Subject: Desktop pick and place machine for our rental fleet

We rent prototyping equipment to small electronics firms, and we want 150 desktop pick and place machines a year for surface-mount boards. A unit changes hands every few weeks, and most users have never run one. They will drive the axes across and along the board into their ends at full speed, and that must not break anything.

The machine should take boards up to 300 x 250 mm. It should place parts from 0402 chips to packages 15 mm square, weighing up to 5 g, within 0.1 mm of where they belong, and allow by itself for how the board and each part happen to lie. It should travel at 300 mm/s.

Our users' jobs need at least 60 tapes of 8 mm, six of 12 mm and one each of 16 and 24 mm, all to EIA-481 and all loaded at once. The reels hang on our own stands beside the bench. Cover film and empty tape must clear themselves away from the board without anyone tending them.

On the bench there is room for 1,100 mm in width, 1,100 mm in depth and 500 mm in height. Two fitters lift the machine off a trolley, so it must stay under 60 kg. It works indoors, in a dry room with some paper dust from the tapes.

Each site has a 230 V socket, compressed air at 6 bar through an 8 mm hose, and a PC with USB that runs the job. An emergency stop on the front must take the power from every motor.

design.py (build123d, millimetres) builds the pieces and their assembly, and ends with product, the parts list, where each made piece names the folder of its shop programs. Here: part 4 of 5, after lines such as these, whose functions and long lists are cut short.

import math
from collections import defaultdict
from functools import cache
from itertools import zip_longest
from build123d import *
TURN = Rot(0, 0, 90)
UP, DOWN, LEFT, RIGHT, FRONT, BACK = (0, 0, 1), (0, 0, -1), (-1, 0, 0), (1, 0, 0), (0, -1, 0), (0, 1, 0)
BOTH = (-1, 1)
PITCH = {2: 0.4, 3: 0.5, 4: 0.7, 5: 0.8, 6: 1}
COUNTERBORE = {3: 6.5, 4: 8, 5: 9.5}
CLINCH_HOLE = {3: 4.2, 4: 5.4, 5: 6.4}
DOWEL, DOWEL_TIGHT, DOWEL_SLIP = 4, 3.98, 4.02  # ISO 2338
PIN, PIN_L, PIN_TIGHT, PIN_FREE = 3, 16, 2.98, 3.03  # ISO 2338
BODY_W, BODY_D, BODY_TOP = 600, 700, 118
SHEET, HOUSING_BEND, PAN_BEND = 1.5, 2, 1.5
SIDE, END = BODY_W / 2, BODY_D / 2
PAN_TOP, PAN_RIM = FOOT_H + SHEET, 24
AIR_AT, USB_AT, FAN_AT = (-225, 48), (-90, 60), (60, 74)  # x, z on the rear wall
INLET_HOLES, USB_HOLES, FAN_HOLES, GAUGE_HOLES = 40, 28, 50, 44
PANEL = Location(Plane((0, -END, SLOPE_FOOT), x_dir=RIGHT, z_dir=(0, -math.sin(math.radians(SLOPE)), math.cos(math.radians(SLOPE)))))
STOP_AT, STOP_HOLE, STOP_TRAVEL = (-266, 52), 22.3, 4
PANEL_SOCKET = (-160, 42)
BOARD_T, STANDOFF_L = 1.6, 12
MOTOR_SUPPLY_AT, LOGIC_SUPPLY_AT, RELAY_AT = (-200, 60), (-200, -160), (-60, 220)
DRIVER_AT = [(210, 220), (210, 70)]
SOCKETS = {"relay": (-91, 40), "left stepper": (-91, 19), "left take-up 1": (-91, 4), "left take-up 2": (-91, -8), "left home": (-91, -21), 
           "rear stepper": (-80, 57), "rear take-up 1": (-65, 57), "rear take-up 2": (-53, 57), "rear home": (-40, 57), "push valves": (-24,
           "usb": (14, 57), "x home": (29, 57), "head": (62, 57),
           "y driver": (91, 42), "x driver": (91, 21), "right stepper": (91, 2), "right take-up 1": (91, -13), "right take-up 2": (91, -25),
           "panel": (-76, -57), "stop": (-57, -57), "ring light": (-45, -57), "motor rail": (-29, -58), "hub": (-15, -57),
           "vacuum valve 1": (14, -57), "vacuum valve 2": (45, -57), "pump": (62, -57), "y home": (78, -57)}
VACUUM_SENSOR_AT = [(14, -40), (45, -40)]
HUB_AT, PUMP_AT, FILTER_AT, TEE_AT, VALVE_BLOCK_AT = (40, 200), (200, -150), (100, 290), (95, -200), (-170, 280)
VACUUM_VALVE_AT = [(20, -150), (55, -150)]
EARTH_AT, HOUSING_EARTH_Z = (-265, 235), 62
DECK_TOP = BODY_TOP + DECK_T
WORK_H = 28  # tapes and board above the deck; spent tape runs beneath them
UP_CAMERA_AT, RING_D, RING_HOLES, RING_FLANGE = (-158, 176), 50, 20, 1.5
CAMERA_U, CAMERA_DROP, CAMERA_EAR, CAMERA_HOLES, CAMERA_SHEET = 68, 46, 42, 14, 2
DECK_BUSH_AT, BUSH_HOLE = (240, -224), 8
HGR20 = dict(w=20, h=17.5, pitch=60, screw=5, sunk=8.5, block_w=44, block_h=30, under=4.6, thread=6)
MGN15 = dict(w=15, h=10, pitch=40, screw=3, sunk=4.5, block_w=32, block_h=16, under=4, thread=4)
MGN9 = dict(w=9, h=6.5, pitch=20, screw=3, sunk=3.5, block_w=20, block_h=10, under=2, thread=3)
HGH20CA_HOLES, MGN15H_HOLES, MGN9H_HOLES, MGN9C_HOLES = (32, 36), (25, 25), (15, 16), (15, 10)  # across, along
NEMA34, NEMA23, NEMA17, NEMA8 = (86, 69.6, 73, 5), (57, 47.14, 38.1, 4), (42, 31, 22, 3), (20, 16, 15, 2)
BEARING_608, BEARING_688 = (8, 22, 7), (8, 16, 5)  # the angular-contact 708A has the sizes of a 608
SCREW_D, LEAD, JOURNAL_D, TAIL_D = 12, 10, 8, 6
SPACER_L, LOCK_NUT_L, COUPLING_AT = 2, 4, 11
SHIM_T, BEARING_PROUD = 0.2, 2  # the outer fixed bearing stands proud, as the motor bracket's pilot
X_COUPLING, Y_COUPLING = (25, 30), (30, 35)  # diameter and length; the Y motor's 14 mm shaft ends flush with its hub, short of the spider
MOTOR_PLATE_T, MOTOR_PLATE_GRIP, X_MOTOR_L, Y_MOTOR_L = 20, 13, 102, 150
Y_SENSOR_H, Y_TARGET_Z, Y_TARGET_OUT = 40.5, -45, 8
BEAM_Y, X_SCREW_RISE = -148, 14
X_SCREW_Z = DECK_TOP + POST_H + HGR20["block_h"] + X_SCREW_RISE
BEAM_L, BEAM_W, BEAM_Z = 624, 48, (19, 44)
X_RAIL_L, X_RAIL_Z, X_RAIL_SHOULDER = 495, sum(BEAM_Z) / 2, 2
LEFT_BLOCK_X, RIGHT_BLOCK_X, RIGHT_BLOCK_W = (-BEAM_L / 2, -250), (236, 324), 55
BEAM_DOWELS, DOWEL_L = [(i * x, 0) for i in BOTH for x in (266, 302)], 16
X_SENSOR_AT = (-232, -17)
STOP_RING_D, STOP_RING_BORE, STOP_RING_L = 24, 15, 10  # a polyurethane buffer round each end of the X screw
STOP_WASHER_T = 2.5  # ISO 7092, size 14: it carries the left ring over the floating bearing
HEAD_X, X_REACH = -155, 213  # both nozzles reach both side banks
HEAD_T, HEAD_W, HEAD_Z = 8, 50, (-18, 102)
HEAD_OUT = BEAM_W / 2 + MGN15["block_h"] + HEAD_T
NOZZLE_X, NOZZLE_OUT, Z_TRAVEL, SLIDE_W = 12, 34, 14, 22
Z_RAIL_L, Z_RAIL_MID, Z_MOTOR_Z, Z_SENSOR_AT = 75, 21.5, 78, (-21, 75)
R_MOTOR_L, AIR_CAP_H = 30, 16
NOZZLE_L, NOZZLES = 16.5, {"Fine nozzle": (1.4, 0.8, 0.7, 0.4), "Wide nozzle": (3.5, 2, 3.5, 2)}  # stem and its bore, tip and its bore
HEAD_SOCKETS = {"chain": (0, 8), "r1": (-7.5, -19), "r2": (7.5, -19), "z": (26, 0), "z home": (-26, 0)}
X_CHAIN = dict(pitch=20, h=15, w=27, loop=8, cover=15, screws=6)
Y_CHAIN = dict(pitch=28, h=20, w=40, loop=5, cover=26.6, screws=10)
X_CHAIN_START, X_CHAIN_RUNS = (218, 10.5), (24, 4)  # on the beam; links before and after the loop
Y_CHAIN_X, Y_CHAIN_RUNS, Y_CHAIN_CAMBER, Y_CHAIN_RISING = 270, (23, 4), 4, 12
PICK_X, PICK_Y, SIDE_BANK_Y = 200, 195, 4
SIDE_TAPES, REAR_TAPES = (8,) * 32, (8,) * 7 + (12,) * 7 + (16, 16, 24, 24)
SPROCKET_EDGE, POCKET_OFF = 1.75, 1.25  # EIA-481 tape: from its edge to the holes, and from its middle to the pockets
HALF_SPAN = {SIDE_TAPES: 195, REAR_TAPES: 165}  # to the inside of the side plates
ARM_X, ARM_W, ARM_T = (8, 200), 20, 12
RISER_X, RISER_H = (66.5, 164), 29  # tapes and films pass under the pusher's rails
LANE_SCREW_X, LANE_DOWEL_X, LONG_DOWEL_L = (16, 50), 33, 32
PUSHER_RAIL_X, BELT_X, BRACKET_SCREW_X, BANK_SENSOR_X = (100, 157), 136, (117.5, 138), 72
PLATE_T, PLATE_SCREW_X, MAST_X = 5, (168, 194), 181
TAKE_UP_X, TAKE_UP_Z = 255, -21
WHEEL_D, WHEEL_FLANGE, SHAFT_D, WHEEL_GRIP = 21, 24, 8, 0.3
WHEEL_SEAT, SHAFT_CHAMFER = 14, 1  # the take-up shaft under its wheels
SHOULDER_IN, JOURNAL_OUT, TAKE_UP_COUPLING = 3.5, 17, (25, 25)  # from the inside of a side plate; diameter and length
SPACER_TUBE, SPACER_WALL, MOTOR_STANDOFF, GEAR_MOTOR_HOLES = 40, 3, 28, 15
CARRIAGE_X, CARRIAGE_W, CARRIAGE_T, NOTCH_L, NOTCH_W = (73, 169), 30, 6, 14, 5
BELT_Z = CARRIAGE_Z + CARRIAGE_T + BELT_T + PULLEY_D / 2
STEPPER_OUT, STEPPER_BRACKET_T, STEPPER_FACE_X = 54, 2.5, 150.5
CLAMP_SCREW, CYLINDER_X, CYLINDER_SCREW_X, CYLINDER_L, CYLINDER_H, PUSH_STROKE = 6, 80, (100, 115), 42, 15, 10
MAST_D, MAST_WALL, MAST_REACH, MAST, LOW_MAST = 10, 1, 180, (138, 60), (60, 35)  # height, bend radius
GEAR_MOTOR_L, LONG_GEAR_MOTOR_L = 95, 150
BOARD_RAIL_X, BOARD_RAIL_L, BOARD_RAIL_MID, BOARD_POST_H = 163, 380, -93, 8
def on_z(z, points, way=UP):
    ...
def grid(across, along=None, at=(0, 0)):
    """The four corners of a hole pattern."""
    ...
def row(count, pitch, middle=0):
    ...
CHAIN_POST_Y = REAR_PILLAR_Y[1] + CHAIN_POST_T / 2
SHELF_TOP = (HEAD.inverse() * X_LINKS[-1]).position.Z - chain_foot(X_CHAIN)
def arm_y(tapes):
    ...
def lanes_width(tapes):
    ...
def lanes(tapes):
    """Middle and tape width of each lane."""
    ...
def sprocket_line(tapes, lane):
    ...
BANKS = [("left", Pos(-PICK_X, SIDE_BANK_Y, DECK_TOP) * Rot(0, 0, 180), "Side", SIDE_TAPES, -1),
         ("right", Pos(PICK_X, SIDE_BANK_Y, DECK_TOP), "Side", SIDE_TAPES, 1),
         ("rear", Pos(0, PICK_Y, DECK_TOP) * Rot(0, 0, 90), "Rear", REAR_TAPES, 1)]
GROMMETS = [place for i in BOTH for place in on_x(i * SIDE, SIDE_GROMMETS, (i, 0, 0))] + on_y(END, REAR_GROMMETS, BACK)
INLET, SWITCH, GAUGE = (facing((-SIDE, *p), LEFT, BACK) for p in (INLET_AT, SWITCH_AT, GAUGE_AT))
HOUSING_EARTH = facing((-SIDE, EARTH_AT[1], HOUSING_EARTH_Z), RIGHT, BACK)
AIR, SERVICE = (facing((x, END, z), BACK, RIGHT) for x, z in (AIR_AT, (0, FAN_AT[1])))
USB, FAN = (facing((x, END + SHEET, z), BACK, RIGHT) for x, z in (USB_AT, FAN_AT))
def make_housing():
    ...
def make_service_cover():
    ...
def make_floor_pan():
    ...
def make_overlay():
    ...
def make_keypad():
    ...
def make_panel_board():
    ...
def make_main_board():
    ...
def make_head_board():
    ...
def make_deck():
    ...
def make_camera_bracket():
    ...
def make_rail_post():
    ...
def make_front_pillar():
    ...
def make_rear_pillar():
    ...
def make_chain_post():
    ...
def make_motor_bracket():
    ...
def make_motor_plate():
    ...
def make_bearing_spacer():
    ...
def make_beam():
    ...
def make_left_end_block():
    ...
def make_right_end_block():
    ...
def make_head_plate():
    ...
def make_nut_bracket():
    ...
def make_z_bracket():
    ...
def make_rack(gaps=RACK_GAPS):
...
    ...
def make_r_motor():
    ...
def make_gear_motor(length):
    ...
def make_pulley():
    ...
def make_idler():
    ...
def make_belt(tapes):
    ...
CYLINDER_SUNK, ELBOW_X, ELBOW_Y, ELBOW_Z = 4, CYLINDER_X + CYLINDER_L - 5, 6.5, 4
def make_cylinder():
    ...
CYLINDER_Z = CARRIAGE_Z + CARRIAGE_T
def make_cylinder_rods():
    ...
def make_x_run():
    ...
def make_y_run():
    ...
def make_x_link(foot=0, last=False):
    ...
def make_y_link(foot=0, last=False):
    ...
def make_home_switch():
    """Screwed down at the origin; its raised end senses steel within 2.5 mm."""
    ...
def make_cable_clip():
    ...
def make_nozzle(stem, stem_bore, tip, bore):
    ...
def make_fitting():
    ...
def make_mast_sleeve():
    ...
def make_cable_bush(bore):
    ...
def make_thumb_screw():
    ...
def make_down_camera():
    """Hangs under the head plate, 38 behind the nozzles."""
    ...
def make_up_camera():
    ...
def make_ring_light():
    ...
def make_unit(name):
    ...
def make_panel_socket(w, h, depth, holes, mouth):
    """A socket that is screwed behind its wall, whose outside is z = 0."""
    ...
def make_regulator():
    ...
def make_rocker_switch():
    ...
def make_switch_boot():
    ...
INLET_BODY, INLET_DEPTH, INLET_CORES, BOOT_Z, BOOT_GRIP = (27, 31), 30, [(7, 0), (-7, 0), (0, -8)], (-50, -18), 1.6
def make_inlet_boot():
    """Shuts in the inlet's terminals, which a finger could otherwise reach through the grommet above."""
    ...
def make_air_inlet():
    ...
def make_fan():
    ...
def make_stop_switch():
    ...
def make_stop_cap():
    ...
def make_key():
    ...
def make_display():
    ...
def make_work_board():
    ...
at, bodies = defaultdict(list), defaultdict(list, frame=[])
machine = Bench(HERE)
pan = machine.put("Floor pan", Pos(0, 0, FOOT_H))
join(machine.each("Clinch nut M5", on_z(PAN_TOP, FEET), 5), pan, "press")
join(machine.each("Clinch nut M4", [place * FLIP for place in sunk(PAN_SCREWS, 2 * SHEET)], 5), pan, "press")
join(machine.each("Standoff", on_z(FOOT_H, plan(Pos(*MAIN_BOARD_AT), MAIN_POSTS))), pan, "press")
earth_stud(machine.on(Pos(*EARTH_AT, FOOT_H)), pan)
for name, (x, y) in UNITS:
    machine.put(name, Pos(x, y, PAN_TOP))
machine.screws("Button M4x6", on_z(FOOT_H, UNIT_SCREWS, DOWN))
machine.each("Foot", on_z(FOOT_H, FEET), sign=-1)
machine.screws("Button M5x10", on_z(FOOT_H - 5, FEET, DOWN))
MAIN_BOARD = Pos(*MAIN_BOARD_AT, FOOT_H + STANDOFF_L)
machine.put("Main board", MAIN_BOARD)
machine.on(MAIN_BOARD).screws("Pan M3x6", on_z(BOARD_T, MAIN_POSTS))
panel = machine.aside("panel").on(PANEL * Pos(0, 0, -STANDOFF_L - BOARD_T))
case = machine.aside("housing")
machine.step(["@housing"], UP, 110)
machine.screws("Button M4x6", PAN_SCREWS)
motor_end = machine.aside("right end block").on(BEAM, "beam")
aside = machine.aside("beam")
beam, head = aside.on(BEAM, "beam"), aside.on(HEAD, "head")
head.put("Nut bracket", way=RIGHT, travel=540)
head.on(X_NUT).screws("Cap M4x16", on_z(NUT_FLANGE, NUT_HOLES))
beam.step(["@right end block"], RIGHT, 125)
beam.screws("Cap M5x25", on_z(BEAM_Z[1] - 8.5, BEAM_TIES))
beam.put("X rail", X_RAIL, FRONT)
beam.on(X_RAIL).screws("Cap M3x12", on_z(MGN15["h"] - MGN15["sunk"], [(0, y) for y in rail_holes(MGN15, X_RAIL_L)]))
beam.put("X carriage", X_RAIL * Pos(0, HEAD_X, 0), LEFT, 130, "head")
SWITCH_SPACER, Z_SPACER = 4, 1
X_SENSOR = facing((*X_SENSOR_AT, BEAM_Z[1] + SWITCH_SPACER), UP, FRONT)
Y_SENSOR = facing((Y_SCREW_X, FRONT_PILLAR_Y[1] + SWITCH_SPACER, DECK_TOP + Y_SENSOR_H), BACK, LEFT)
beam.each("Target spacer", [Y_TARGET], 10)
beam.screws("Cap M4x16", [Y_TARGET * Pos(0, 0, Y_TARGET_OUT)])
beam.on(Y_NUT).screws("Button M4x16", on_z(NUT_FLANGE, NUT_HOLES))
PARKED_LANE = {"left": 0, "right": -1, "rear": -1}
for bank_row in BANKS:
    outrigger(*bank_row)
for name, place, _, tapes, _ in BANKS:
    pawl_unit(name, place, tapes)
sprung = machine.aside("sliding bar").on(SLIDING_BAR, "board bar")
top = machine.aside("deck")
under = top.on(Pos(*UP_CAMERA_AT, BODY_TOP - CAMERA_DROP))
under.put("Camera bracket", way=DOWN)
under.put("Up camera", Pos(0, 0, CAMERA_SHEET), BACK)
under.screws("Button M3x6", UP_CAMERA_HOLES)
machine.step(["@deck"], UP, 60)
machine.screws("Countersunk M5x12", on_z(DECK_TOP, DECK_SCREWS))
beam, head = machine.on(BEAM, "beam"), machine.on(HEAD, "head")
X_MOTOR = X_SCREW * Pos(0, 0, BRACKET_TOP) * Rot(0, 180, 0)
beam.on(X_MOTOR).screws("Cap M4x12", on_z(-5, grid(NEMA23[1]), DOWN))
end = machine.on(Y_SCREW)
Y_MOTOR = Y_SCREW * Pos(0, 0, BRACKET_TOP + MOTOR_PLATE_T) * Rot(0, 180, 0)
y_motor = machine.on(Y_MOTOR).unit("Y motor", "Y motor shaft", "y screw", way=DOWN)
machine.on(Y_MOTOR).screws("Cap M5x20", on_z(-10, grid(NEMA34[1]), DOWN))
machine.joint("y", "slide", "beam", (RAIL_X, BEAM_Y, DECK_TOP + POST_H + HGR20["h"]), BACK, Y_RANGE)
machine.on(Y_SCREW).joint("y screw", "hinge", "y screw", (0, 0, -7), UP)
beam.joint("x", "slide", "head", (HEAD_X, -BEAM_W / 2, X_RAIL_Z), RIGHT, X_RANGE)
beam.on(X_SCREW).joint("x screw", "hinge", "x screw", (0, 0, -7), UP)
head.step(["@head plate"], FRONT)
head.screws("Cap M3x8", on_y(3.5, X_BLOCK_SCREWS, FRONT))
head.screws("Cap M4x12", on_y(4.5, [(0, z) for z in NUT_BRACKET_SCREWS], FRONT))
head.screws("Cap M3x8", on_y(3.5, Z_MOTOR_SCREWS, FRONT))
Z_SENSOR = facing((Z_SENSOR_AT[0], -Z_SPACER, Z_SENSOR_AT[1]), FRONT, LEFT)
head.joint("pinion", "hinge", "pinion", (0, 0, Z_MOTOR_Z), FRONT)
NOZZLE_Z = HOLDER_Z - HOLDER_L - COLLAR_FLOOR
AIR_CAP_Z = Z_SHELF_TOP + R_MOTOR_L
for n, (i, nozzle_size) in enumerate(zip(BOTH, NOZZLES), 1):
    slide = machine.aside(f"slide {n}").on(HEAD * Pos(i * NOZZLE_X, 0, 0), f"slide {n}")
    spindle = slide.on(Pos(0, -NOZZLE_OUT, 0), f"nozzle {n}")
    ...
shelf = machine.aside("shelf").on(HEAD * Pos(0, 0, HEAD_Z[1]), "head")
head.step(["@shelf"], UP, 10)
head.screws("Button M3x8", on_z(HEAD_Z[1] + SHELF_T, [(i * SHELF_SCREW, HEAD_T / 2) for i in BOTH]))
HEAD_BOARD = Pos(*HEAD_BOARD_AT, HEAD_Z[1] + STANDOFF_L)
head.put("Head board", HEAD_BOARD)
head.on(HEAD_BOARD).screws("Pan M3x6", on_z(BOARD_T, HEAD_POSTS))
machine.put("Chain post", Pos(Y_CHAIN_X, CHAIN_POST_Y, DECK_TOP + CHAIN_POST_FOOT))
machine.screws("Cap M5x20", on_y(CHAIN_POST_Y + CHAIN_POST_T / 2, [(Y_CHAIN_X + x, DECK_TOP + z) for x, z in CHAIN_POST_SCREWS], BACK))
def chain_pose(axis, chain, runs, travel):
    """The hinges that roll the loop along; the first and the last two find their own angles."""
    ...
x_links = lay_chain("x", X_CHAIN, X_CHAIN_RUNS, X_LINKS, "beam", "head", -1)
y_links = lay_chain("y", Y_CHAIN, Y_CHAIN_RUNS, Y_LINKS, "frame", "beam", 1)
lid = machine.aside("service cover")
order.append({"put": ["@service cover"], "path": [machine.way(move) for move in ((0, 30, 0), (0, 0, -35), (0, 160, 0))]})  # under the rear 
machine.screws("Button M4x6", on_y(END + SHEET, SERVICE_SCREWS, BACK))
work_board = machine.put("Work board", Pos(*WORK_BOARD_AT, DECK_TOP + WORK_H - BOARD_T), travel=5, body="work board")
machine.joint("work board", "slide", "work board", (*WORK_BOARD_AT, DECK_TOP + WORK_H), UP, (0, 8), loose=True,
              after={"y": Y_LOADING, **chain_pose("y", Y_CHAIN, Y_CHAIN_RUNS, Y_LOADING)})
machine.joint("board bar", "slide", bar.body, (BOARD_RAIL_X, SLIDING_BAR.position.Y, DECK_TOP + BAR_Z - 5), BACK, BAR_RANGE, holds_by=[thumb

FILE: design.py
# ---------------------------------------------------------------- cables and hoses
# 230 V, 2 A: fused inlet, switch in the live core, both supplies; the earth has a stud of its own in the floor pan, and one in the housing.
#   Inlet and switch have boots, and each mains core has a second sleeve.
# 36 V, 9.7 A, motor supply: through a contact of the stop relay to the Y driver (6 A) and the X driver (6 A), whose motor and encoder cables
#   reach the Y motor (5 A) through the rear wall and the X motor (4 A) through the Y chain. Step, direction and alarm come from the main board.
# 24 V, 4.2 A, logic supply: main board, USB hub, ring light, vacuum valves and the six home switches (X, Y, Z and one for each pusher).
# 24 V, from the same supply, switched by the relay's second contact: vacuum pump, housing fan,
#   six A4988 drivers on the main board (three pushers and Z at 1 A, R1 and R2 at 0.6 A),
#   a MOSFET for each bank's two take-up motors (0.7 A; they face each other, so one plug has its leads crossed) and one for each push valve.
#   Z, R1, R2 and Z home go through both chains to the head board.
# 5 V, 1 A and 3.3 V, 0.3 A, made on the main board: controller, vacuum sensors and control panel. Both cameras are fed by the USB hub.
# The relay's coil is fed through both break contacts of the stop button in series, and through a MOSFET that the controller turns on only after
#   a reset from the panel. The relay cuts every push valve, and every motor but the fan in the motor supply. The controller reads both switched rails, and won't start on a welded contact.
# No axis has a brake: the two nozzles balance each other on their pinion.
# Air, 6 bar: inlet, regulator, valve block, two tubes up each mast to its cylinder. Vacuum: pump, filter, tee, then a valve, sensor and tube for each nozzle.
# The leads are plugged in at the main board and led out through the grommets before the deck goes on; each ends in a plug at its motor or switch
#   Filter, valve block, relay and hub lie behind the service cover.
# Only leads of one kind share a plug on the main board. JST XH: 2 pins for 24 V loads, 3 for home switches, 4 for steppers, 5 for the push valves, 6 for the drivers.
#   JST PH: 2 pins for the stop button, 4 for the panel, 5 for USB. JST VH: the lead that senses the 36 V rail.
cables = []
BLACK, GREY, GREEN, BLUE, BROWN, EARTH, RED, TUBE = ("black rubber", "#8d9096 plastic", "#3f9b3a plastic", "#1f6fc4 plastic", "#6b4226 plastic",
                                                     "#9db82a plastic", "#b3202a plastic", "#e6e8ea plastic")


def cable(d, finish, way):
    """Straight runs between the corners of way, joined by bends of five diameters, or as large as there is room for."""
    legs = [b[1] - a[1] for a, b in zip(way, way[1:])]
    cut = [0] + [0 if aimed else 5 * d * math.tan(math.radians(a.get_angle(b)) / 2) for (_, _, aimed), a, b in zip(way[1:], legs, legs[1:])] + [0]
    room = [1] + [min(1, (leg.length - 1) / (a + b + 0.01)) for leg, a, b in zip(legs, cut, cut[1:])] + [1]
    through = []
    for k, (body, point, aimed) in enumerate(way):
        before, after, back = legs[max(k - 1, 0)].normalized(), legs[min(k, len(legs) - 1)].normalized(), cut[k] * min(room[k], room[k + 1])
        stations = [(point - before * back, before), (point + after * back, after)] if back > 0.5 else [(point, aimed or after)]
        through += [[body, [round(v, 2) for v in p], [round(v, 3) for v in heading]] for p, heading in stations]
    cables.append({"d": d, "finish": finish, "through": through})


def rise(point, z):
    return machine.via(point, (*point[:2], z))


def hop(d, finish, start, end, z):
    cable(d, finish, rise(start, z) + rise(end, z)[::-1])


def on_unit(place, x, y, z):
    return place[0] + x, place[1] + y, PAN_TOP + z


def socket(name):
    return tuple((MAIN_BOARD * Pos(*SOCKETS[name], BOARD_T)).position)


def leave(start, grommet, slot, *bypass):
    """From a terminal in the base out through a grommet, in which seven cables lie as a hexagon."""
    place = GROMMETS[grommet] * Rot(0, 0, 60 * slot) * Pos(7 * (slot > 0), 0, 0)
    inner, outer = (tuple((place * Pos(0, 0, z)).position) for z in (-36, 24))
    return rise(start, inner[2]) + machine.via(*[(*p, inner[2]) for p in bypass], inner, outer)


LEFT_FRONT, LEFT_REAR, RIGHT_FRONT, RIGHT_REAR, REAR_LEFT, REAR_CHAIN, REAR_RIGHT = range(len(GROMMETS))
Y_DRIVER, X_DRIVER = ({name: on_unit(place, -42.5, y, 20) for name, y in (("supply", -40), ("signal", -15), ("encoder", 15), ("motor", 40))} for place in DRIVER_AT)

# Mains and supplies
LIVE, NEUTRAL, GROUND, ONWARD, MOTOR_RAIL = (on_unit(MOTOR_SUPPLY_AT, x, 100, 16) for x in (-21, -33, -45, -9, 40))
inlet, switch, stud = machine.on(INLET), machine.on(SWITCH), (*EARTH_AT, PAN_TOP + 2.4)
live, neutral, earth = (inlet.via((*core, -INLET_DEPTH), (*core, BOOT_Z[0] - out)) for core, out in zip(INLET_CORES, (18, 26, 22)))
cable(3, BROWN, live + switch.via((-2.5, 0, -55), (-2.5, 0, -17.1)))
cable(3, BROWN, switch.via((2.5, 0, -17.1), (2.5, 0, -40)) + machine.via((-256, 300, 28), (-246, 250, 28), (-221, 195, 60)) + rise(LIVE, 60)[::-1])
cable(3, BLUE, neutral + rise(NEUTRAL, 55)[::-1])
cable(2.5, EARTH, earth + machine.via((stud[0] + 28, stud[1], stud[2]), (stud[0] + 3.5, stud[1], stud[2])))
cable(2.5, EARTH, machine.via((stud[0], stud[1] - 3.5, stud[2]), (stud[0], stud[1] - 30, stud[2])) + rise(GROUND, 55)[::-1])
cable(2.5, EARTH, machine.via((stud[0] - 3.5, stud[1], stud[2]), (stud[0] - 18, stud[1], stud[2]))
      + machine.on(HOUSING_EARTH).via((0, -27, SIDE + stud[0] - 18), (0, -13, SHEET + 2.4), (0, -3.5, SHEET + 2.4)))
hop(6, BLACK, ONWARD, on_unit(LOGIC_SUPPLY_AT, -30, 57, 16), 62)
cable(5, RED, rise(MOTOR_RAIL, 52) + machine.via((-125, 205, 52), (-115, 220, 88)) + rise(on_unit(RELAY_AT, -18, 8, 48), 88)[::-1])
hop(5, RED, on_unit(RELAY_AT, 18, 8, 48), Y_DRIVER["supply"], 84)
hop(5, RED, on_unit(RELAY_AT, 18, -8, 48), X_DRIVER["supply"], 104)
hop(5, RED, on_unit(LOGIC_SUPPLY_AT, 30, 57, 16), socket("supply"), 62)
hop(5, GREY, on_unit(RELAY_AT, -18, -8, 48), socket("relay"), 100)
hop(2.5, RED, on_unit(RELAY_AT, 6, -8, 48), socket("motor rail"), 92)

# Inside the base
slope = machine.on(PANEL)
cable(4, GREY, slope.via((*STOP_AT, -44), (*STOP_AT, -62)) + machine.via((-240, -235, 70)) + rise(socket("stop"), 70)[::-1])
cable(4, GREY, slope.via((*PANEL_SOCKET, -STANDOFF_L - BOARD_T), (*PANEL_SOCKET, -48)) + machine.via((-130, -235, 60)) + rise(socket("panel"), 60)[::-1])
hop(4, GREY, socket("y driver"), Y_DRIVER["signal"], 60)
hop(4, GREY, socket("x driver"), X_DRIVER["signal"], 60)
HUB_PORTS = [on_unit(HUB_AT, x, 0, 14) for x in row(4, 16)]
cable(4, BLACK, machine.on(USB).via((0, 0, -24), (0, 0, -60)) + machine.via((0, 270, USB_AT[1])) + rise(HUB_PORTS[0], USB_AT[1])[::-1])
hop(4, BLACK, HUB_PORTS[2], socket("usb"), 55)
hop(3, RED, on_unit(HUB_AT, -16, -11, 14), socket("hub"), 80)
under = machine.on(Pos(*UP_CAMERA_AT, BODY_TOP))
cable(4, BLACK, under.via((0, -18, 9 - CAMERA_DROP), (0, -45, 9 - CAMERA_DROP)) + rise(HUB_PORTS[1], 72)[::-1])
cable(2.5, BLACK, under.via((0, -22, -RING_FLANGE), (0, -22, -14)) + rise(socket("ring light"), BODY_TOP - 14)[::-1])
cable(2.5, BLACK, machine.on(FAN).via((30, 0, -12), (46, 0, -12), (46, 0, -60)) + rise(socket("fan"), 66)[::-1])
hop(3, BLACK, on_unit(PUMP_AT, 0, -40, 45), socket("pump"), 86)
hop(4, GREY, on_unit(VALVE_BLOCK_AT, 0, -24, 40), socket("push valves"), 76)

# Compressed air and vacuum
cable(8, BLUE, machine.on(AIR).via((0, 0, 16), (0, 0, 50)) + machine.via((AIR_AT[0] - 30, END + 85, 4), (AIR_AT[0] - 110, END + 130, 4)))
cable(6, BLUE, machine.on(AIR).via((0, 0, -22), (0, 0, -50)) + machine.on(GAUGE).via((10, 0, -100), (10, 0, -42)))
cable(6, BLUE, machine.on(GAUGE).via((-12, 0, -42), (-12, 0, -72)) + machine.via(on_unit(VALVE_BLOCK_AT, -58, 0, 8), on_unit(VALVE_BLOCK_AT, -33, 0, 8)))
cable(4, TUBE, machine.via(on_unit(PUMP_AT, -23, 30, 13), on_unit(PUMP_AT, -52, 30, 13), on_unit(FILTER_AT, 48, 0, 13), on_unit(FILTER_AT, 22, 0, 13)))
cable(4, TUBE, machine.via(on_unit(FILTER_AT, -22, 0, 13), on_unit(FILTER_AT, -46, 0, 13), on_unit(FILTER_AT, -46, -46, 13), on_unit(FILTER_AT, 32, -46, 13),
                           on_unit(TEE_AT, 37, 0, 13), on_unit(TEE_AT, 14, 0, 13)))
TEE_BRANCHES = [[on_unit(TEE_AT, 0, -11, 13), on_unit(TEE_AT, 0, -34, 13)], [on_unit(TEE_AT, -14, 0, 13)]]
for n, (valve, sensor, branch) in enumerate(zip(VACUUM_VALVE_AT, VACUUM_SENSOR_AT, TEE_BRANCHES), 1):
    cable(4, TUBE, machine.via(*branch, (valve[0], *branch[-1][1:]), on_unit(valve, 0, -20, 13)))
    hop(3, TUBE, on_unit(valve, 0, 2, 26), tuple((MAIN_BOARD * Pos(*sensor, BOARD_T)).position), 68)
    hop(2.5, BLACK, on_unit(valve, 0, 14, 26), socket(f"vacuum valve {n}"), 54)

# Y motor and home switch
for d, finish, name, slot, x in ((7, BLACK, "motor", 1, 7), (5, GREEN, "encoder", 4, -7)):
    plug = (Y_MOTOR * Pos(x, NEMA34[0] / 2 + 8, 14 - Y_MOTOR_L)).position
    cable(d, finish, leave(Y_DRIVER[name], REAR_RIGHT, slot) + machine.via((plug.X, END + 60, 45)) + rise(tuple(plug), 45)[::-1])
cable(2.5, BLACK, rise(socket("y home"), 96) + machine.via((*DECK_BUSH_AT, 96), (*DECK_BUSH_AT, DECK_TOP + 14))
      + machine.on(Y_SENSOR).via((0, -14, 2.5), (0, -5, 2.5)))


def in_chain(links, chain, y, z, lead):
    """Along a chain's inside, with a straight lead at both ends."""
    return (links[0].via((-lead, y, z)) + [point for link in links[1:] for point in link.aim((chain["pitch"] / 2, y, z), RIGHT)]
            + links[-1].via((chain["pitch"] + 36, y, z)))


def to_beam(start, slot, y, z):
    way = leave(start, REAR_CHAIN, slot)
    foot = (TURN.inverse() * Pos(way[-1][1])).position
    return way + machine.via((foot.X, foot.Y, 270)) + machine.via((Y_CHAIN_X + y, CHAIN_POST_Y + 32, 310)) + in_chain(y_links, Y_CHAIN, y, z, 32)


def to_head(start, slot, in_y, in_x):
    """Through the Y chain, round a loop on the beam and through the X chain."""
    loop = beam.via((RIGHT_BLOCK_X[1] + in_y[0], 48, BEAM_Z[1] + 12), (RIGHT_BLOCK_X[1] + in_y[0], X_CHAIN_START[1] - in_x[0], BEAM_Z[1] + 42),
                    (Y_CHAIN_X - 10, X_CHAIN_START[1] - in_x[0], BEAM_Z[1] + 42))
    return to_beam(start, slot, *in_y) + loop + in_chain(x_links, X_CHAIN, *in_x, 0)


# X motor and home switch, through the Y chain
for d, finish, name, slot, across, x in ((6, BLACK, "motor", 1, 13, -7), (5, GREEN, "encoder", 2, 7, 7)):
    plug = X_MOTOR * Pos(x, NEMA23[0] / 2 + 8, 14 - X_MOTOR_L)
    cable(d, finish, to_beam(X_DRIVER[name], slot, across, 0) + beam.on(plug).via((0, 45, 40), (0, 45, 0), (0, 0, 0)))
around = BEAM_W / 2 + 3
cable(2.5, BLACK, to_beam(socket("x home"), 3, -14, 0)
      + beam.via((225, 46, BEAM_Z[1] + 6), (190, around, X_RAIL_Z), (-BEAM_L / 2 - 8, around, X_RAIL_Z),
                 (-BEAM_L / 2 - 8, X_SENSOR_AT[1], BEAM_Z[1] + SWITCH_SPACER + 2.5))
      + beam.on(X_SENSOR).via((0, -5, 2.5)))

# To the head. On its right they keep close, or high, to pass the Y screw and the Y chain
head_board = head.on(HEAD_BOARD)


def to_socket(name, z):
    return head_board.via((*HEAD_SOCKETS[name], z), (*HEAD_SOCKETS[name], BOARD_T))


cable(7, GREY, to_head(socket("head"), 0, (0, 0), (0, 0)) + head.via((56, 28, SHELF_TOP + 36), (36, -12, SHELF_TOP + 36)) + to_socket("chain", 66))
cable(4, BLACK, to_head(HUB_PORTS[3], 4, (-6, 4), (-6.5, 0)) + head.via((28.5, 34, SHELF_TOP + 9), (28.5, 53, HEAD_Z[1] - 6), (28.5, 3, 62), (28.5, 3, 12),
                                                                          (28.5, 14, -9), (28.5, 14, -26), (15, 14, -26)))
for n, i in enumerate(BOTH, 1):
    slide = head.on(Pos(i * NOZZLE_X, -NOZZLE_OUT, AIR_CAP_Z), f"slide {n}")
    cable(4, BLACK, to_head(on_unit(VACUUM_VALVE_AT[n - 1], 0, -10, 26), 4 + n, (-8 - 2 * i, -3), (6.5, 2.2 * i))
          + head.via((22, -6, SHELF_TOP + 12 + 3 * i)) + head.aim((i * NOZZLE_X + 8, -NOZZLE_OUT - 16, HEAD_Z[1] + 14), (-0.2, -0.3, -1))
          + slide.aim((0, 0, AIR_CAP_H + 24), DOWN) + slide.via((0, 0, AIR_CAP_H + 13)))
    cable(3, BLACK, to_socket(f"r{n}", 26)[::-1] + head.via((i * 22, -30, HEAD_Z[1] + 38)) + head.aim((i * 26, -NOZZLE_OUT - 18, 80), DOWN)
          + slide.via((i * 5, -26, 12), (i * 5, -26, -8), (i * 5, -NEMA8[0] / 2, -8)))
cable(3, BLACK, to_socket("z", 22)[::-1] + head.via((12, 36, HEAD_Z[1] + 34), (-44, 36, HEAD_Z[1] + 34), (-44, 30, Z_MOTOR_Z), (-NEMA17[0] / 2, 30, Z_MOTOR_Z)))
cable(2.5, BLACK, to_socket("z home", 20)[::-1] + head.via((-44, -2.5, HEAD_Z[1] + 32), (-44, -2.5, Z_SENSOR_AT[1] + 17))
      + head.on(Z_SENSOR).via((0, -17, 2.5), (0, -5, 2.5)))


def bank_cables(name, place, size, tapes, hand, near, far, valve_x, *bypass):
    bank, end = machine.on(place), hand * arm_y(tapes)
    pusher = bank.on(Pos(0, sprocket_line(tapes, PARKED_LANE[name]), CYLINDER_Z + CYLINDER_H + ELBOW_Z), f"{name} pusher")
    lead = (STEPPER_FACE_X + STEPPER_L - 6, end + hand * STEPPER_OUT)
    cable(3, BLACK, leave(socket(f"{name} stepper"), near, 1, *bypass) + bank.via((*lead, -8), (*lead, BELT_Z - NEMA17[0] / 2)))
    wall, beside = (place.inverse() * GROMMETS[near]).position.X, end + hand * 26
    cable(2.5, BLACK, leave(socket(f"{name} home"), near, 2, *bypass)
          + bank.via((wall + 22, beside, 5), (BANK_SENSOR_X + 12, beside, 5), (BANK_SENSOR_X - 3, beside, RISER_H + 2.5), (BANK_SENSOR_X - 3, end + hand * 4, RISER_H + 2.5)))
    for n, (j, grommet) in enumerate(((hand, near), (-hand, far)), 1):
        length = LONG_GEAR_MOTOR_L if j != hand and size == "Side" else GEAR_MOTOR_L
        lead = (TAKE_UP_X, j * (HALF_SPAN[tapes] + PLATE_T + MOTOR_STANDOFF + length - 11))
        cable(4, BLACK, leave(socket(f"{name} take-up {n}"), grommet, 0, *bypass[:2 - n]) + bank.via((TAKE_UP_X - 50, lead[1], -85), (*lead, -85), (*lead, TAKE_UP_Z - 27)))
    height, radius = LOW_MAST if name == "right" else MAST
    for i in BOTH:
        tube = bank.on(Pos(MAST_X + 1.6 * i, end, 0) * Rot(0, 0, -90 * hand))
        bend = [point for a in (0, math.pi / 4, math.pi / 2)
                for point in tube.aim((radius * (1 - math.cos(a)), 0, height - radius * (1 - math.sin(a))), (math.sin(a), 0, math.cos(a)))]
        loop = bank.aim((MAST_X - 22, end - hand * (MAST_REACH + 50 + 2 * i), (height + 66) / 2), (-1, 0, (66 - height) / 45))
        cable(3, TUBE, leave(on_unit(VALVE_BLOCK_AT, valve_x, 6 * i, 40), near, 4 + (i > 0)) + tube.via((0, 0, -34)) + tube.aim((0, 0, 0), UP) + bend
              + tube.aim((MAST_REACH + 8, 0, height), RIGHT) + loop + pusher.aim((ELBOW_X + 12, i * ELBOW_Y, 0), LEFT) + pusher.via((ELBOW_X + 6, i * ELBOW_Y, 0)))


for bank_row, more in zip(BANKS, ((LEFT_REAR, LEFT_FRONT, -20, (-255, 80)), (RIGHT_REAR, RIGHT_FRONT, 20), (REAR_LEFT, REAR_RIGHT, 0, (-70, 280)))):
    bank_cables(*bank_row, *more)


show, stands_at = [], [0, 0]


def go(nozzle, x, y, **also):
    """Brings a nozzle over a point, at most two links' lengths at a time, while the joints in also go to their values."""
    start, goal = tuple(stands_at), (x - BOTH[nozzle] * NOZZLE_X - HEAD_X, y + NOZZLE_OUT + HEAD_OUT - BEAM_Y)
    count = math.ceil(max(abs(goal[0] - start[0]) / 40, abs(goal[1] - start[1]) / 56))
    for k in range(1, count + 1):
        stands_at[:] = [round(a + (b - a) * k / count, 2) for a, b in zip(start, goal)]
        move = {"x": stands_at[0], "y": stands_at[1], **chain_pose("x", X_CHAIN, X_CHAIN_RUNS, stands_at[0]), **chain_pose("y", Y_CHAIN, Y_CHAIN_RUNS, stands_at[1])}
        show.append({"move": {**move, **{name.replace("_", " "): round(v * k / count, 2) for name, v in also.items()}}, "seconds": 0.2, "steady": True})


def act(move, seconds=0.25):
    show.append({"move": move, "seconds": seconds})


def dip(nozzle, part=0, meanwhile=None):
    """Down to the tape's top, or to a part's height above the board."""
    act({"z1": BOTH[nozzle] * (X_SCREW_Z + NOZZLE_Z - NOZZLE_L - DECK_TOP - WORK_H - part), **(meanwhile or {})})
    act({"z1": 0})


def feed(*names):
    act({**{f"{name} push": PUSH_STROKE for name in names}, **{f"{name} take-up": 45 for name in names}})


LEFT_LANE, REAR_LANE = 18, 12
go(0, -PICK_X, SIDE_BANK_Y - POCKET_OFF - lanes(SIDE_TAPES)[LEFT_LANE][0], left_pusher=lanes_width(SIDE_TAPES[:LEFT_LANE]), right_pusher=-lanes_width(SIDE_TAPES[:10]),
   rear_pusher=sprocket_line(REAR_TAPES, REAR_LANE) - sprocket_line(REAR_TAPES, PARKED_LANE["rear"]))
feed("left", "right", "rear")
dip(0, meanwhile={f"{name} push": 0 for name in PARKED_LANE})
go(1, -POCKET_OFF - lanes(REAR_TAPES)[REAR_LANE][0], PICK_Y)
dip(1)
go(0, *UP_CAMERA_AT)
go(1, *UP_CAMERA_AT)
go(0, -60, -140, r1=90, r2=-180)
dip(0, 0.5)
go(1, -20, -190)
dip(1, 1.5)

ALLOY, BENT_ALLOY, SPRING_STRIP = "aluminium 6061-T6", "aluminium 5052-H32", "stainless spring steel 301"


def made(name, material=ALLOY, finish="aluminium", **more):
    return {name: {"folder": name.lower().replace(" ", "_").replace("-", "_"), "material": material, "finish": finish, **more}}


def bought(name, finish=None, **more):
    return {"bought": name, **({"finish": finish} if finish else {}), **more}


def tapped(places, d, depth, pitch=None):
    return [{"male": False, "d": d, "pitch": pitch or PITCH[d], "from": list(place.position), "to": list((place * Pos(0, 0, -depth)).position)} for place in places]


def male(d, pitch, start, stop):
    return [{"male": True, "d": d, "pitch": pitch, "from": [0, 0, start], "to": [0, 0, stop]}]


def carriage_threads(size, holes):
    return tapped(on_z(size["block_h"], grid(*holes)), size["screw"], size["thread"])


if __name__ == "__main__":
    assembly = Compound(children=[
        at["Housing"][0] * make_housing(),  # Housing-1
        at["Floor pan"][0] * make_floor_pan(),  # Floor pan-1
        at["Service cover"][0] * make_service_cover(),  # Service cover-1
        at["Overlay"][0] * make_overlay(),  # Overlay-1
        at["Keypad"][0] * make_keypad(),  # Keypad-1
        at["Main board"][0] * make_main_board(),  # Main board-1
        at["Panel board"][0] * make_panel_board(),  # Panel board-1
        at["Head board"][0] * make_head_board(),  # Head board-1
        at["Deck"][0] * make_deck(),  # Deck-1
        at["Camera bracket"][0] * make_camera_bracket(),  # Camera bracket-1
        *[place * make_rail_post() for place in at["Rail post"]],  # Rail post
        at["Front pillar"][0] * make_front_pillar(),  # Front pillar-1
        at["Rear pillar"][0] * make_rear_pillar(),  # Rear pillar-1
        at["Chain post"][0] * make_chain_post(),  # Chain post-1
        *[place * make_motor_bracket() for place in at["Motor bracket"]],  # Motor bracket
        at["Motor plate"][0] * make_motor_plate(),  # Motor plate-1
        *[place * make_bearing_spacer() for place in at["Bearing spacer"]],  # Bearing spacer
        at["Beam"][0] * make_beam(),  # Beam-1
        at["Left end block"][0] * make_left_end_block(),  # Left end block-1
        at["Right end block"][0] * make_right_end_block(),  # Right end block-1
        at["Head plate"][0] * make_head_plate(),  # Head plate-1
        at["Nut bracket"][0] * make_nut_bracket(),  # Nut bracket-1
        *[place * make_z_bracket() for place in at["Z bracket"]],  # Z bracket
        *[place * make_rack() for place in at["Rack"]],  # Rack
        at["Pinion"][0] * make_pinion(),  # Pinion-1
        *[place * make_nozzle_holder() for place in at["Nozzle holder"]],  # Nozzle holder
        *[place * make_nozzle_collar() for place in at["Nozzle collar"]],  # Nozzle collar
        *[place * make_air_cap() for place in at["Air cap"]],  # Air cap
        *[place * make_shaft_seal() for place in at["Shaft seal"]],  # Shaft seal
        at["Head shelf"][0] * make_head_shelf(),  # Head shelf-1
        *[place * make_bank_arm() for place in at["Bank arm"]],  # Bank arm
        *[place * make_side_lane_block() for place in at["Side lane block"]],  # Side lane block
        at["Rear lane block"][0] * make_rear_lane_block(),  # Rear lane block-1
        *[place * make_side_tape_cover() for place in at["Side tape cover"]],  # Side tape cover
        at["Rear tape cover"][0] * make_rear_tape_cover(),  # Rear tape cover-1
        *[place * make_side_plate() for place in at["Side plate"]],  # Side plate
        *[place * make_motor_spacer() for place in at["Motor spacer"]],  # Motor spacer
        *[place * make_side_comb_bar() for place in at["Side comb bar"]],  # Side comb bar
        at["Rear comb bar"][0] * make_rear_comb_bar(),  # Rear comb bar-1
        *[place * make_side_comb_clamp() for place in at["Side comb clamp"]],  # Side comb clamp
        at["Rear comb clamp"][0] * make_rear_comb_clamp(),  # Rear comb clamp-1
        *[place * make_side_film_comb() for place in at["Side film comb"]],  # Side film comb
        at["Rear film comb"][0] * make_rear_film_comb(),  # Rear film comb-1
        *[place * make_side_film_wheel() for place in at["Side film wheel"]],  # Side film wheel
        *[place * make_rear_film_wheel() for place in at["Rear film wheel"]],  # Rear film wheel
        *[place * make_side_take_up_shaft() for place in at["Side take-up shaft"]],  # Side take-up shaft
        at["Rear take-up shaft"][0] * make_rear_take_up_shaft(),  # Rear take-up shaft-1
        *[place * make_shaft_collar() for place in at["Shaft collar"]],  # Shaft collar
        *[place * make_pusher_carriage() for place in at["Pusher carriage"]],  # Pusher carriage
        *[place * make_belt_clamp() for place in at["Belt clamp"]],  # Belt clamp
        *[place * make_idler_post() for place in at["Idler post"]],  # Idler post
        *[place * make_stepper_bracket() for place in at["Stepper bracket"]],  # Stepper bracket
        at["Left stepper bracket"][0] * make_left_stepper_bracket(),  # Left stepper bracket-1
        *[place * make_pawl() for place in at["Pawl"]],  # Pawl
        *[place * make_pawl_holder() for place in at["Pawl holder"]],  # Pawl holder
        *[place * make_pawl_spring() for place in at["Pawl spring"]],  # Pawl spring
        *[place * make_mast() for place in at["Mast"]],  # Mast
        at["Low mast"][0] * make_low_mast(),  # Low mast-1
        *[place * make_home_flag() for place in at["Home flag"]],  # Home flag
        at["Front bar"][0] * make_front_bar(),  # Front bar-1
        at["Sliding bar"][0] * make_sliding_bar(),  # Sliding bar-1
        at["Board spring"][0] * make_board_spring(),  # Board spring-1
        *[place * make_rail_clamp() for place in at["Rail clamp"]],  # Rail clamp
        at["Chip tray"][0] * make_chip_tray(),  # Chip tray-1
        at["Reject dish"][0] * make_reject_dish(),  # Reject dish-1
        *[place * make_y_rail() for place in at["Y rail"]],  # Y rail
        *[place * make_y_carriage() for place in at["Y carriage"]],  # Y carriage
        *[place * make_y_end_cap() for place in at["Y end cap"]],  # Y end cap
        *[place * make_y_wiper() for place in at["Y wiper"]],  # Y wiper
        *[place * make_grease_nipple() for place in at["Grease nipple"]],  # Grease nipple
        *[place * make_ring(COUNTERBORE[5], 0, 2.5) for place in at["Rail plug"]],  # Rail plug
        at["X rail"][0] * make_x_rail(),  # X rail-1
        at["X carriage"][0] * make_x_carriage(),  # X carriage-1
        *[place * make_small_rail(Z_RAIL_L) for place in at["Z rail"]],  # Z rail
        *[place * make_z_carriage() for place in at["Z carriage"]],  # Z carriage
        *[place * make_small_rail(2 * arm_y(SIDE_TAPES) + ARM_W) for place in at["Side pusher rail"]],  # Side pusher rail
        *[place * make_small_carriage() for place in at["Side pusher slider"]],  # Side pusher slider
        *[place * make_small_rail(2 * arm_y(REAR_TAPES) + ARM_W) for place in at["Rear pusher rail"]],  # Rear pusher rail
        *[place * make_small_carriage() for place in at["Rear pusher slider"]],  # Rear pusher slider
        *[place * make_small_rail(BOARD_RAIL_L) for place in at["Board rail"]],  # Board rail
        *[place * make_small_carriage() for place in at["Board slider"]],  # Board slider
        *[place * make_ring(8, 3.2, BOARD_POST_H) for place in at["Board rail post"]],  # Board rail post
        at["X screw"][0] * make_ball_screw(X_SCREW_L),  # X screw-1
        at["X nut"][0] * make_ball_nut(),  # X nut-1

        at["Y screw"][0] * make_ball_screw(Y_SCREW_L),  # Y screw-1
        at["Y nut"][0] * make_ball_nut(),  # Y nut-1
        *[place * make_outer_ring(*BEARING_608) for place in at["Bearing 708 outer"]],  # Bearing 708 outer
        *[place * make_inner_ring(*BEARING_608) for place in at["Bearing 708 inner"]],  # Bearing 708 inner
        at["Bearing 608 outer"][0] * make_outer_ring(*BEARING_608),  # Bearing 608 outer-1
        at["Bearing 608 inner"][0] * make_inner_ring(*BEARING_608),  # Bearing 608 inner-1
        *[place * make_outer_ring(*BEARING_688) for place in at["Bearing 688 outer"]],  # Bearing 688 outer
        *[place * make_inner_ring(*BEARING_688) for place in at["Bearing 688 inner"]],  # Bearing 688 inner
        *[place * make_nut(8, 13, LOCK_NUT_L) for place in at["Lock nut"]],  # Lock nut
        at["Target spacer"][0] * make_ring(7, 4.2, Y_TARGET_OUT),  # Target spacer-1
        *[place * make_ring(21.9, 16, SHIM_T) for place in at["Bearing shim"]],  # Bearing shim
        at["X coupling"][0] * make_coupling(*X_COUPLING, TAIL_D, 8),  # X coupling-1
        at["Y coupling"][0] * make_coupling(*Y_COUPLING, TAIL_D, 14),  # Y coupling-1
        *[place * make_coupling(*TAKE_UP_COUPLING, SHAFT_D, SHAFT_D) for place in at["Take-up coupling"]],  # Take-up coupling
        at["X motor"][0] * make_axis_motor(NEMA23, X_MOTOR_L, 5, 8),  # X motor-1
        at["X motor shaft"][0] * make_motor_shaft(8, (-90, 21)),  # X motor shaft-1
        at["Y motor"][0] * make_axis_motor(NEMA34, Y_MOTOR_L, 10, 14),  # Y motor-1
        at["Y motor shaft"][0] * make_motor_shaft(14, (-138, 32)),  # Y motor shaft-1
        *[place * make_stepper() for place in at["Stepper"]],  # Stepper
        *[place * make_motor_shaft(5, (-31, 24), 21) for place in at["Stepper shaft"]],  # Stepper shaft
        *[place * make_r_motor() for place in at["R motor"]],  # R motor
        *[place * make_motor_shaft(5, (-R_MOTOR_L - 7, 14), 9, 2.5) for place in at["R motor shaft"]],  # R motor shaft
        *[place * make_gear_motor(GEAR_MOTOR_L) for place in at["Gear motor"]],  # Gear motor
        *[place * make_motor_shaft(SHAFT_D, (-24, 15)) for place in at["Gear motor shaft"]],  # Gear motor shaft
        *[place * make_gear_motor(LONG_GEAR_MOTOR_L) for place in at["Long gear motor"]],  # Long gear motor
        *[place * make_motor_shaft(SHAFT_D, (-24, 15)) for place in at["Long gear motor shaft"]],  # Long gear motor shaft
        *[place * make_ring(18, WHEEL_SEAT + 0.2, 4) for place in at["Wheel spacer 4"]],  # Wheel spacer 4
        at["Wheel spacer 28"][0] * make_ring(18, WHEEL_SEAT + 0.2, 28),  # Wheel spacer 28-1
        *[place * make_o_ring(2.5, 1) for place in at["Shaft end ring"]],  # Shaft end ring
        *[place * make_o_ring(4, 1) for place in at["Nozzle ring"]],  # Nozzle ring
        *[place * make_pulley() for place in at["Pulley"]],  # Pulley
        *[place * make_idler() for place in at["Idler"]],  # Idler
        *[place * make_ring(8, 5.1, 10, -5) for place in at["Idler sleeve"]],  # Idler sleeve
        *[place * make_belt(SIDE_TAPES) for place in at["Side belt"]],  # Side belt
        at["Rear belt"][0] * make_belt(REAR_TAPES),  # Rear belt-1
        *[place * make_cylinder() for place in at["Cylinder"]],  # Cylinder
        *[place * make_cylinder_rods() for place in at["Cylinder rods"]],  # Cylinder rods
        *[place * make_x_link() for place in at["X chain link"]],  # X chain link
        at["X chain fixed end"][0] * make_x_run(),  # X chain fixed end-1
        at["X chain moving end"][0] * make_x_link(1, True),  # X chain moving end-1
        *[place * make_y_link() for place in at["Y chain link"]],  # Y chain link
        at["Y chain fixed end"][0] * make_y_run(),  # Y chain fixed end-1
        at["Y chain moving end"][0] * make_y_link(-1, True),  # Y chain moving end-1
        *[place * make_home_switch() for place in at["Home switch"]],  # Home switch
        at["End-sensing home switch"][0] * make_home_switch(),  # End-sensing home switch-1
        at["Switch spacer 1"][0] * make_ring(7, 3.2, Z_SPACER),  # Switch spacer 1-1
        *[place * make_ring(7, 3.2, SWITCH_SPACER) for place in at["Switch spacer 4"]],  # Switch spacer 4
        *[place * make_cable_clip() for place in at["Cable clip"]],  # Cable clip
        *[place * make_buffer() for place in at["Tall bumper"]],  # Tall bumper
        *[place * make_ring(STOP_RING_D, STOP_RING_BORE, STOP_RING_L) for place in at["Buffer ring"]],  # Buffer ring
        at["Buffer washer"][0] * make_ring(STOP_RING_D, STOP_RING_BORE, STOP_WASHER_T),  # Buffer washer-1
        at["Fine nozzle"][0] * make_nozzle(*NOZZLES["Fine nozzle"]),  # Fine nozzle-1
        at["Wide nozzle"][0] * make_nozzle(*NOZZLES["Wide nozzle"]),  # Wide nozzle-1
        *[place * make_fitting() for place in at["Air fitting"]],  # Air fitting
        *[place * make_mast_sleeve() for place in at["Mast sleeve"]],  # Mast sleeve
        *[place * make_cable_bush(6.6) for place in at["Mast bush"]],  # Mast bush
        at["Deck bush"][0] * make_cable_bush(3),  # Deck bush-1
        at["Switch boot"][0] * make_switch_boot(),  # Switch boot-1
        at["Inlet boot"][0] * make_inlet_boot(),  # Inlet boot-1
        *[place * make_thumb_screw() for place in at["Thumb screw"]],  # Thumb screw
        at["Down camera"][0] * make_down_camera(),  # Down camera-1
        at["Up camera"][0] * make_up_camera(),  # Up camera-1
        at["Ring light"][0] * make_ring_light(),  # Ring light-1
        at["Motor supply"][0] * make_unit("Motor supply"),  # Motor supply-1
        at["Logic supply"][0] * make_unit("Logic supply"),  # Logic supply-1
        at["Stop relay"][0] * make_unit("Stop relay"),  # Stop relay-1
        *[place * make_unit("Axis driver") for place in at["Axis driver"]],  # Axis driver
        at["USB hub"][0] * make_unit("USB hub"),  # USB hub-1
        at["Vacuum pump"][0] * make_unit("Vacuum pump"),  # Vacuum pump-1
        at["Air filter"][0] * make_unit("Air filter"),  # Air filter-1
        at["Vacuum tee"][0] * make_unit("Vacuum tee"),  # Vacuum tee-1
        *[place * make_unit("Vacuum valve") for place in at["Vacuum valve"]],  # Vacuum valve
        at["Valve block"][0] * make_unit("Valve block"),  # Valve block-1
        at["Mains inlet"][0] * make_panel_socket(*INLET_BODY, INLET_DEPTH, INLET_HOLES, (23, 16)),  # Mains inlet-1
        at["USB socket"][0] * make_panel_socket(13, 12, 24, USB_HOLES, (8.5, 8)),  # USB socket-1
        at["Air regulator"][0] * make_regulator(),  # Air regulator-1
        at["Mains switch"][0] * make_rocker_switch(),  # Mains switch-1
        at["Air inlet"][0] * make_air_inlet(),  # Air inlet-1
        at["Air inlet nut"][0] * make_nut(14, 17, 4),  # Air inlet nut-1
        at["Fan"][0] * make_fan(),  # Fan-1
        at["Stop switch"][0] * make_stop_switch(),  # Stop switch-1
        at["Stop cap"][0] * make_stop_cap(),  # Stop cap-1
        at["Stop nut"][0] * make_nut(22, 25, 3),  # Stop nut-1
        *[place * make_key() for place in at["White key"]],  # White key
        *[place * make_key() for place in at["Blue key"]],  # Blue key
        at["Display"][0] * make_display(),  # Display-1
        at["Work board"][0] * make_work_board(),  # Work board-1
        *[place * make_foot() for place in at["Foot"]],  # Foot
        *[place * make_grommet() for place in at["Grommet"]],  # Grommet
        *[place * make_clinch_nut(3) for place in at["Clinch nut M3"]],  # Clinch nut M3
        *[place * make_clinch_nut(4) for place in at["Clinch nut M4"]],  # Clinch nut M4
        *[place * make_clinch_nut(5) for place in at["Clinch nut M5"]],  # Clinch nut M5
        *[place * make_ring(CLINCH_HOLE[3], 3, STANDOFF_L) for place in at["Standoff"]],  # Standoff
        *[place * make_ring(4, 0, 12) for place in at["Earth stud"]],  # Earth stud
        *[place * make_ring(8, 4.3, 0.8) for place in at["Earth washer"]],  # Earth washer
        *[place * make_nut(4, 7, 3.2) for place in at["Earth nut"]],  # Earth nut
        *[place * make_ring(DOWEL, 0, DOWEL_L) for place in at["Dowel"]],  # Dowel
        *[place * make_ring(DOWEL, 0, LONG_DOWEL_L) for place in at["Long dowel"]],  # Long dowel
        *[place * make_ring(PIN, 0, PIN_L) for place in at["Pawl pin"]],  # Pawl pin
        *[place * make_ring(PIN, 0, CARRIAGE_W) for place in at["Cam pin"]],  # Cam pin
        *[place * make_screw("ISO7380", 3, 5) for place in at["Button screw M3x5"]],  # Button screw M3x5
        *[place * make_screw("ISO7380", 3, 6) for place in at["Button screw M3x6"]],  # Button screw M3x6
        *[place * make_screw("ISO7380", 3, 8) for place in at["Button screw M3x8"]],  # Button screw M3x8
        *[place * make_screw("ISO7380", 3, 10) for place in at["Button screw M3x10"]],  # Button screw M3x10
        *[place * make_screw("ISO7380", 3, 12) for place in at["Button screw M3x12"]],  # Button screw M3x12
        *[place * make_screw("ISO7380", 3, 20) for place in at["Button screw M3x20"]],  # Button screw M3x20
        *[place * make_screw("ISO7380", 4, 6) for place in at["Button screw M4x6"]],  # Button screw M4x6
        at["Button screw M4x8"][0] * make_screw("ISO7380", 4, 8),  # Button screw M4x8-1
        *[place * make_screw("ISO7380", 4, 10) for place in at["Button screw M4x10"]],  # Button screw M4x10
        *[place * make_screw("ISO7380", 4, 16) for place in at["Button screw M4x16"]],  # Button screw M4x16
        *[place * make_screw("ISO7380", 4, 40) for place in at["Button screw M4x40"]],  # Button screw M4x40
        *[place * make_screw("ISO7380", 5, 10) for place in at["Button screw M5x10"]],  # Button screw M5x10
        *[place * make_screw("ISO7380", 5, 20) for place in at["Button screw M5x20"]],  # Button screw M5x20
        *[place * make_screw("ISO7380", 5, 35) for place in at["Button screw M5x35"]],  # Button screw M5x35
        *[place * make_screw("ISO4762", 2, 8) for place in at["Cap screw M2x8"]],  # Cap screw M2x8
        *[place * make_screw("ISO4762", 2, 20) for place in at["Cap screw M2x20"]],  # Cap screw M2x20
        *[place * make_screw("ISO4762", 3, 5) for place in at["Cap screw M3x5"]],  # Cap screw M3x5
        *[place * make_screw("ISO4762", 3, 6) for place in at["Cap screw M3x6"]],  # Cap screw M3x6
        *[place * make_screw("ISO4762", 3, 8) for place in at["Cap screw M3x8"]],  # Cap screw M3x8
        *[place * make_screw("ISO4762", 3, 10) for place in at["Cap screw M3x10"]],  # Cap screw M3x10
        *[place * make_screw("ISO4762", 3, 12) for place in at["Cap screw M3x12"]],  # Cap screw M3x12
        *[place * make_screw("ISO4762", 3, 16) for place in at["Cap screw M3x16"]],  # Cap screw M3x16
        *[place * make_screw("ISO4762", 4, 12) for place in at["Cap screw M4x12"]],  # Cap screw M4x12
        *[place * make_screw("ISO4762", 4, 16) for place in at["Cap screw M4x16"]],  # Cap screw M4x16
        *[place * make_screw("ISO4762", 4, 25) for place in at["Cap screw M4x25"]],  # Cap screw M4x25
        *[place * make_screw("ISO4762", 4, 50) for place in at["Cap screw M4x50"]],  # Cap screw M4x50
        *[place * make_screw("ISO4762", 4, 70) for place in at["Cap screw M4x70"]],  # Cap screw M4x70
        *[place * make_screw("ISO4762", 5, 20) for place in at["Cap screw M5x20"]],  # Cap screw M5x20
        *[place * make_screw("ISO4762", 5, 25) for place in at["Cap screw M5x25"]],  # Cap screw M5x25
        *[place * make_screw("ISO4762", 5, 55) for place in at["Cap screw M5x55"]],  # Cap screw M5x55
        *[place * make_screw("ISO10642", 5, 12) for place in at["Countersunk screw M5x12"]],  # Countersunk screw M5x12
        *[place * make_screw("ISO10642", 5, 20) for place in at["Countersunk screw M5x20"]],  # Countersunk screw M5x20
        *[place * make_screw("ISO7045", 2, 4) for place in at["Pan screw M2x4"]],  # Pan screw M2x4
        *[place * make_screw("ISO7045", 3, 6) for place in at["Pan screw M3x6"]],  # Pan screw M3x6
        at["Set screw M3x4"][0] * make_screw("ISO4026", 3, 4),  # Set screw M3x4-1
        *[place * make_screw("ISO4026", 3, 5) for place in at["Set screw M3x5"]],  # Set screw M3x5
        *[place * make_screw("ISO4026", 3, 6) for place in at["Set screw M3x6"]],  # Set screw M3x6
        *[place * make_screw("ISO4026", 4, 5) for place in at["Set screw M4x5"]],  # Set screw M4x5
    ])

    product = {
        "name": "Benchtop SMT pick and place machine",
        "yearly": 150,
        "pieces": {
            **made("Housing", "steel DC01", "#57534e paint"),
            **made("Floor pan", "steel DC01", "#57534e paint"),
            **made("Service cover", "steel DC01", "#57534e paint"),
            **made("Overlay", "PC", "#d9c313 plastic"),
            **made("Keypad", "PC", "#4b4e55 plastic"),
            **made("Main board", "FR4", "green plastic"),
            **made("Panel board", "FR4", "green plastic"),
            **made("Head board", "FR4", "#b3262b plastic"),
            **made("Deck"),
            **made("Camera bracket", BENT_ALLOY),
            **made("Rail post"),
            **made("Front pillar"),
            **made("Rear pillar"),
            **made("Chain post"),
            **made("Motor bracket"),
            **made("Motor plate"),
            **made("Bearing spacer", "brass C360", "brass"),
            **made("Beam"),
            **made("Left end block"),
            **made("Right end block"),
            **made("Head plate", finish="black anodised aluminium"),
            **made("Nut bracket"),
            **made("Z bracket", finish="black anodised aluminium"),
            **made("Rack", "steel C45", "blackened steel"),
            **made("Pinion", "brass C360", "brass"),
            **made("Nozzle holder", "brass C360", "brass"),
            **made("Nozzle collar", "acetal (POM)", "#e8c41a plastic"),
            **made("Air cap", finish="black anodised aluminium"),
            **made("Shaft seal", "PTFE", "white plastic"),
            **made("Head shelf", BENT_ALLOY),
            **made("Bank arm"),
            **made("Side lane block"),
            **made("Rear lane block"),
            **made("Side tape cover", SPRING_STRIP, "stainless steel"),
            **made("Rear tape cover", SPRING_STRIP, "stainless steel"),
            **made("Side plate"),
            **made("Motor spacer", "aluminium 6063-T6"),
            **made("Side comb bar", "mild steel S235", "zinc steel"),
            **made("Rear comb bar", "mild steel S235", "zinc steel"),
            **made("Side comb clamp"),
            **made("Rear comb clamp"),
            **made("Side film comb", SPRING_STRIP, "stainless steel", flexible=True),
            **made("Rear film comb", SPRING_STRIP, "stainless steel", flexible=True),
            **made("Side film wheel", "TPU", "white plastic"),
            **made("Rear film wheel", "TPU", "white plastic"),
            **made("Side take-up shaft", "steel C45", "blackened steel"),
            **made("Rear take-up shaft", "steel C45", "blackened steel"),
            **made("Shaft collar", "brass C360", "brass"),
            **made("Pusher carriage"),
            **made("Belt clamp"),
            **made("Idler post"),
            **made("Stepper bracket", BENT_ALLOY),
            **made("Left stepper bracket", BENT_ALLOY),
            **made("Pawl", SPRING_STRIP, "stainless steel"),
            **made("Pawl holder"),
            **made("Pawl spring", "spring steel", "steel"),
            **made("Mast", "stainless steel 304", "stainless steel"),
            **made("Low mast", "stainless steel 304", "stainless steel"),
            **made("Home flag", "steel DC01", "zinc steel"),
            **made("Front bar"),
            **made("Sliding bar"),
            **made("Board spring", SPRING_STRIP, "stainless steel", flexible=True),
            **made("Rail clamp", finish="black anodised aluminium"),
            **made("Chip tray"),
            **made("Reject dish"),
            "Y rail": bought("linear guide HGH20CA x 600", "steel", grams=1326),
            "Y carriage": bought("linear guide HGH20CA x 600", "steel", grams=260, threads=carriage_threads(HGR20, HGH20CA_HOLES)),
            "Y end cap": bought("linear guide HGH20CA x 600", "#1f7a55 plastic"),
            "Y wiper": bought("linear guide HGH20CA x 600", "#b02a2a plastic"),
            "Grease nipple": bought("linear guide HGH20CA x 600", "brass", grams=3),
            "Rail plug": bought("rail hole plug C5", "#3f9c78 plastic"),
            "X rail": bought("linear guide MGN15H x 495", "steel", grams=525),
            "X carriage": bought("linear guide MGN15H x 495", "steel", grams=92, threads=carriage_threads(MGN15, MGN15H_HOLES)),
            "Z rail": bought("linear guide MGN9H x 75", "steel", grams=28),
            "Z carriage": bought("linear guide MGN9H x 75", "steel", grams=26, threads=carriage_threads(MGN9, MGN9H_HOLES)),
            "Side pusher rail": bought("linear guide MGN9C x 440", "steel", grams=167),
            "Side pusher slider": bought("linear guide MGN9C x 440", "steel", grams=16, threads=carriage_threads(MGN9, MGN9C_HOLES)),
            "Rear pusher rail": bought("linear guide MGN9C x 380", "steel", grams=144),
            "Rear pusher slider": bought("linear guide MGN9C x 380", "steel", grams=16, threads=carriage_threads(MGN9, MGN9C_HOLES)),
            "Board rail": bought("linear guide MGN9C x 380, light preload", "steel", grams=144),
            "Board slider": bought("linear guide MGN9C x 380, light preload", "steel", grams=16, threads=carriage_threads(MGN9, MGN9C_HOLES)),
            "Board rail post": bought("spacer 8 x 3.2 x 8", "steel", material="steel"),
            "X screw": bought("ball screw SFU1210 x 612", "steel", grams=470, threads=male(8, 1, SCREW_THREAD_L, 0)),
            "X nut": bought("ball screw SFU1210 x 612", "steel", grams=130),
            "Y screw": bought("ball screw SFU1210 x 632", "steel", grams=480, threads=male(8, 1, SCREW_THREAD_L, 0)),
            "Y nut": bought("ball screw SFU1210 x 632", "steel", grams=130),
            "Bearing 708 outer": bought("angular-contact ball bearing 708A, 8 x 22 x 7", "steel", grams=8),
            "Bearing 708 inner": bought("angular-contact ball bearing 708A, 8 x 22 x 7", "steel", grams=4),
            "Bearing 608 outer": bought("BEARING 608"),
            "Bearing 608 inner": bought("BEARING 608"),
            "Bearing 688 outer": bought("BEARING 688"),
            "Bearing 688 inner": bought("BEARING 688"),
            "Lock nut": bought("ISO4035 M8x1"),
            "Target spacer": bought("spacer 7 x 4.2 x 8", "steel", material="steel"),
            "Bearing shim": bought("shim DIN 988 16x22x0.2", "steel", material="steel"),
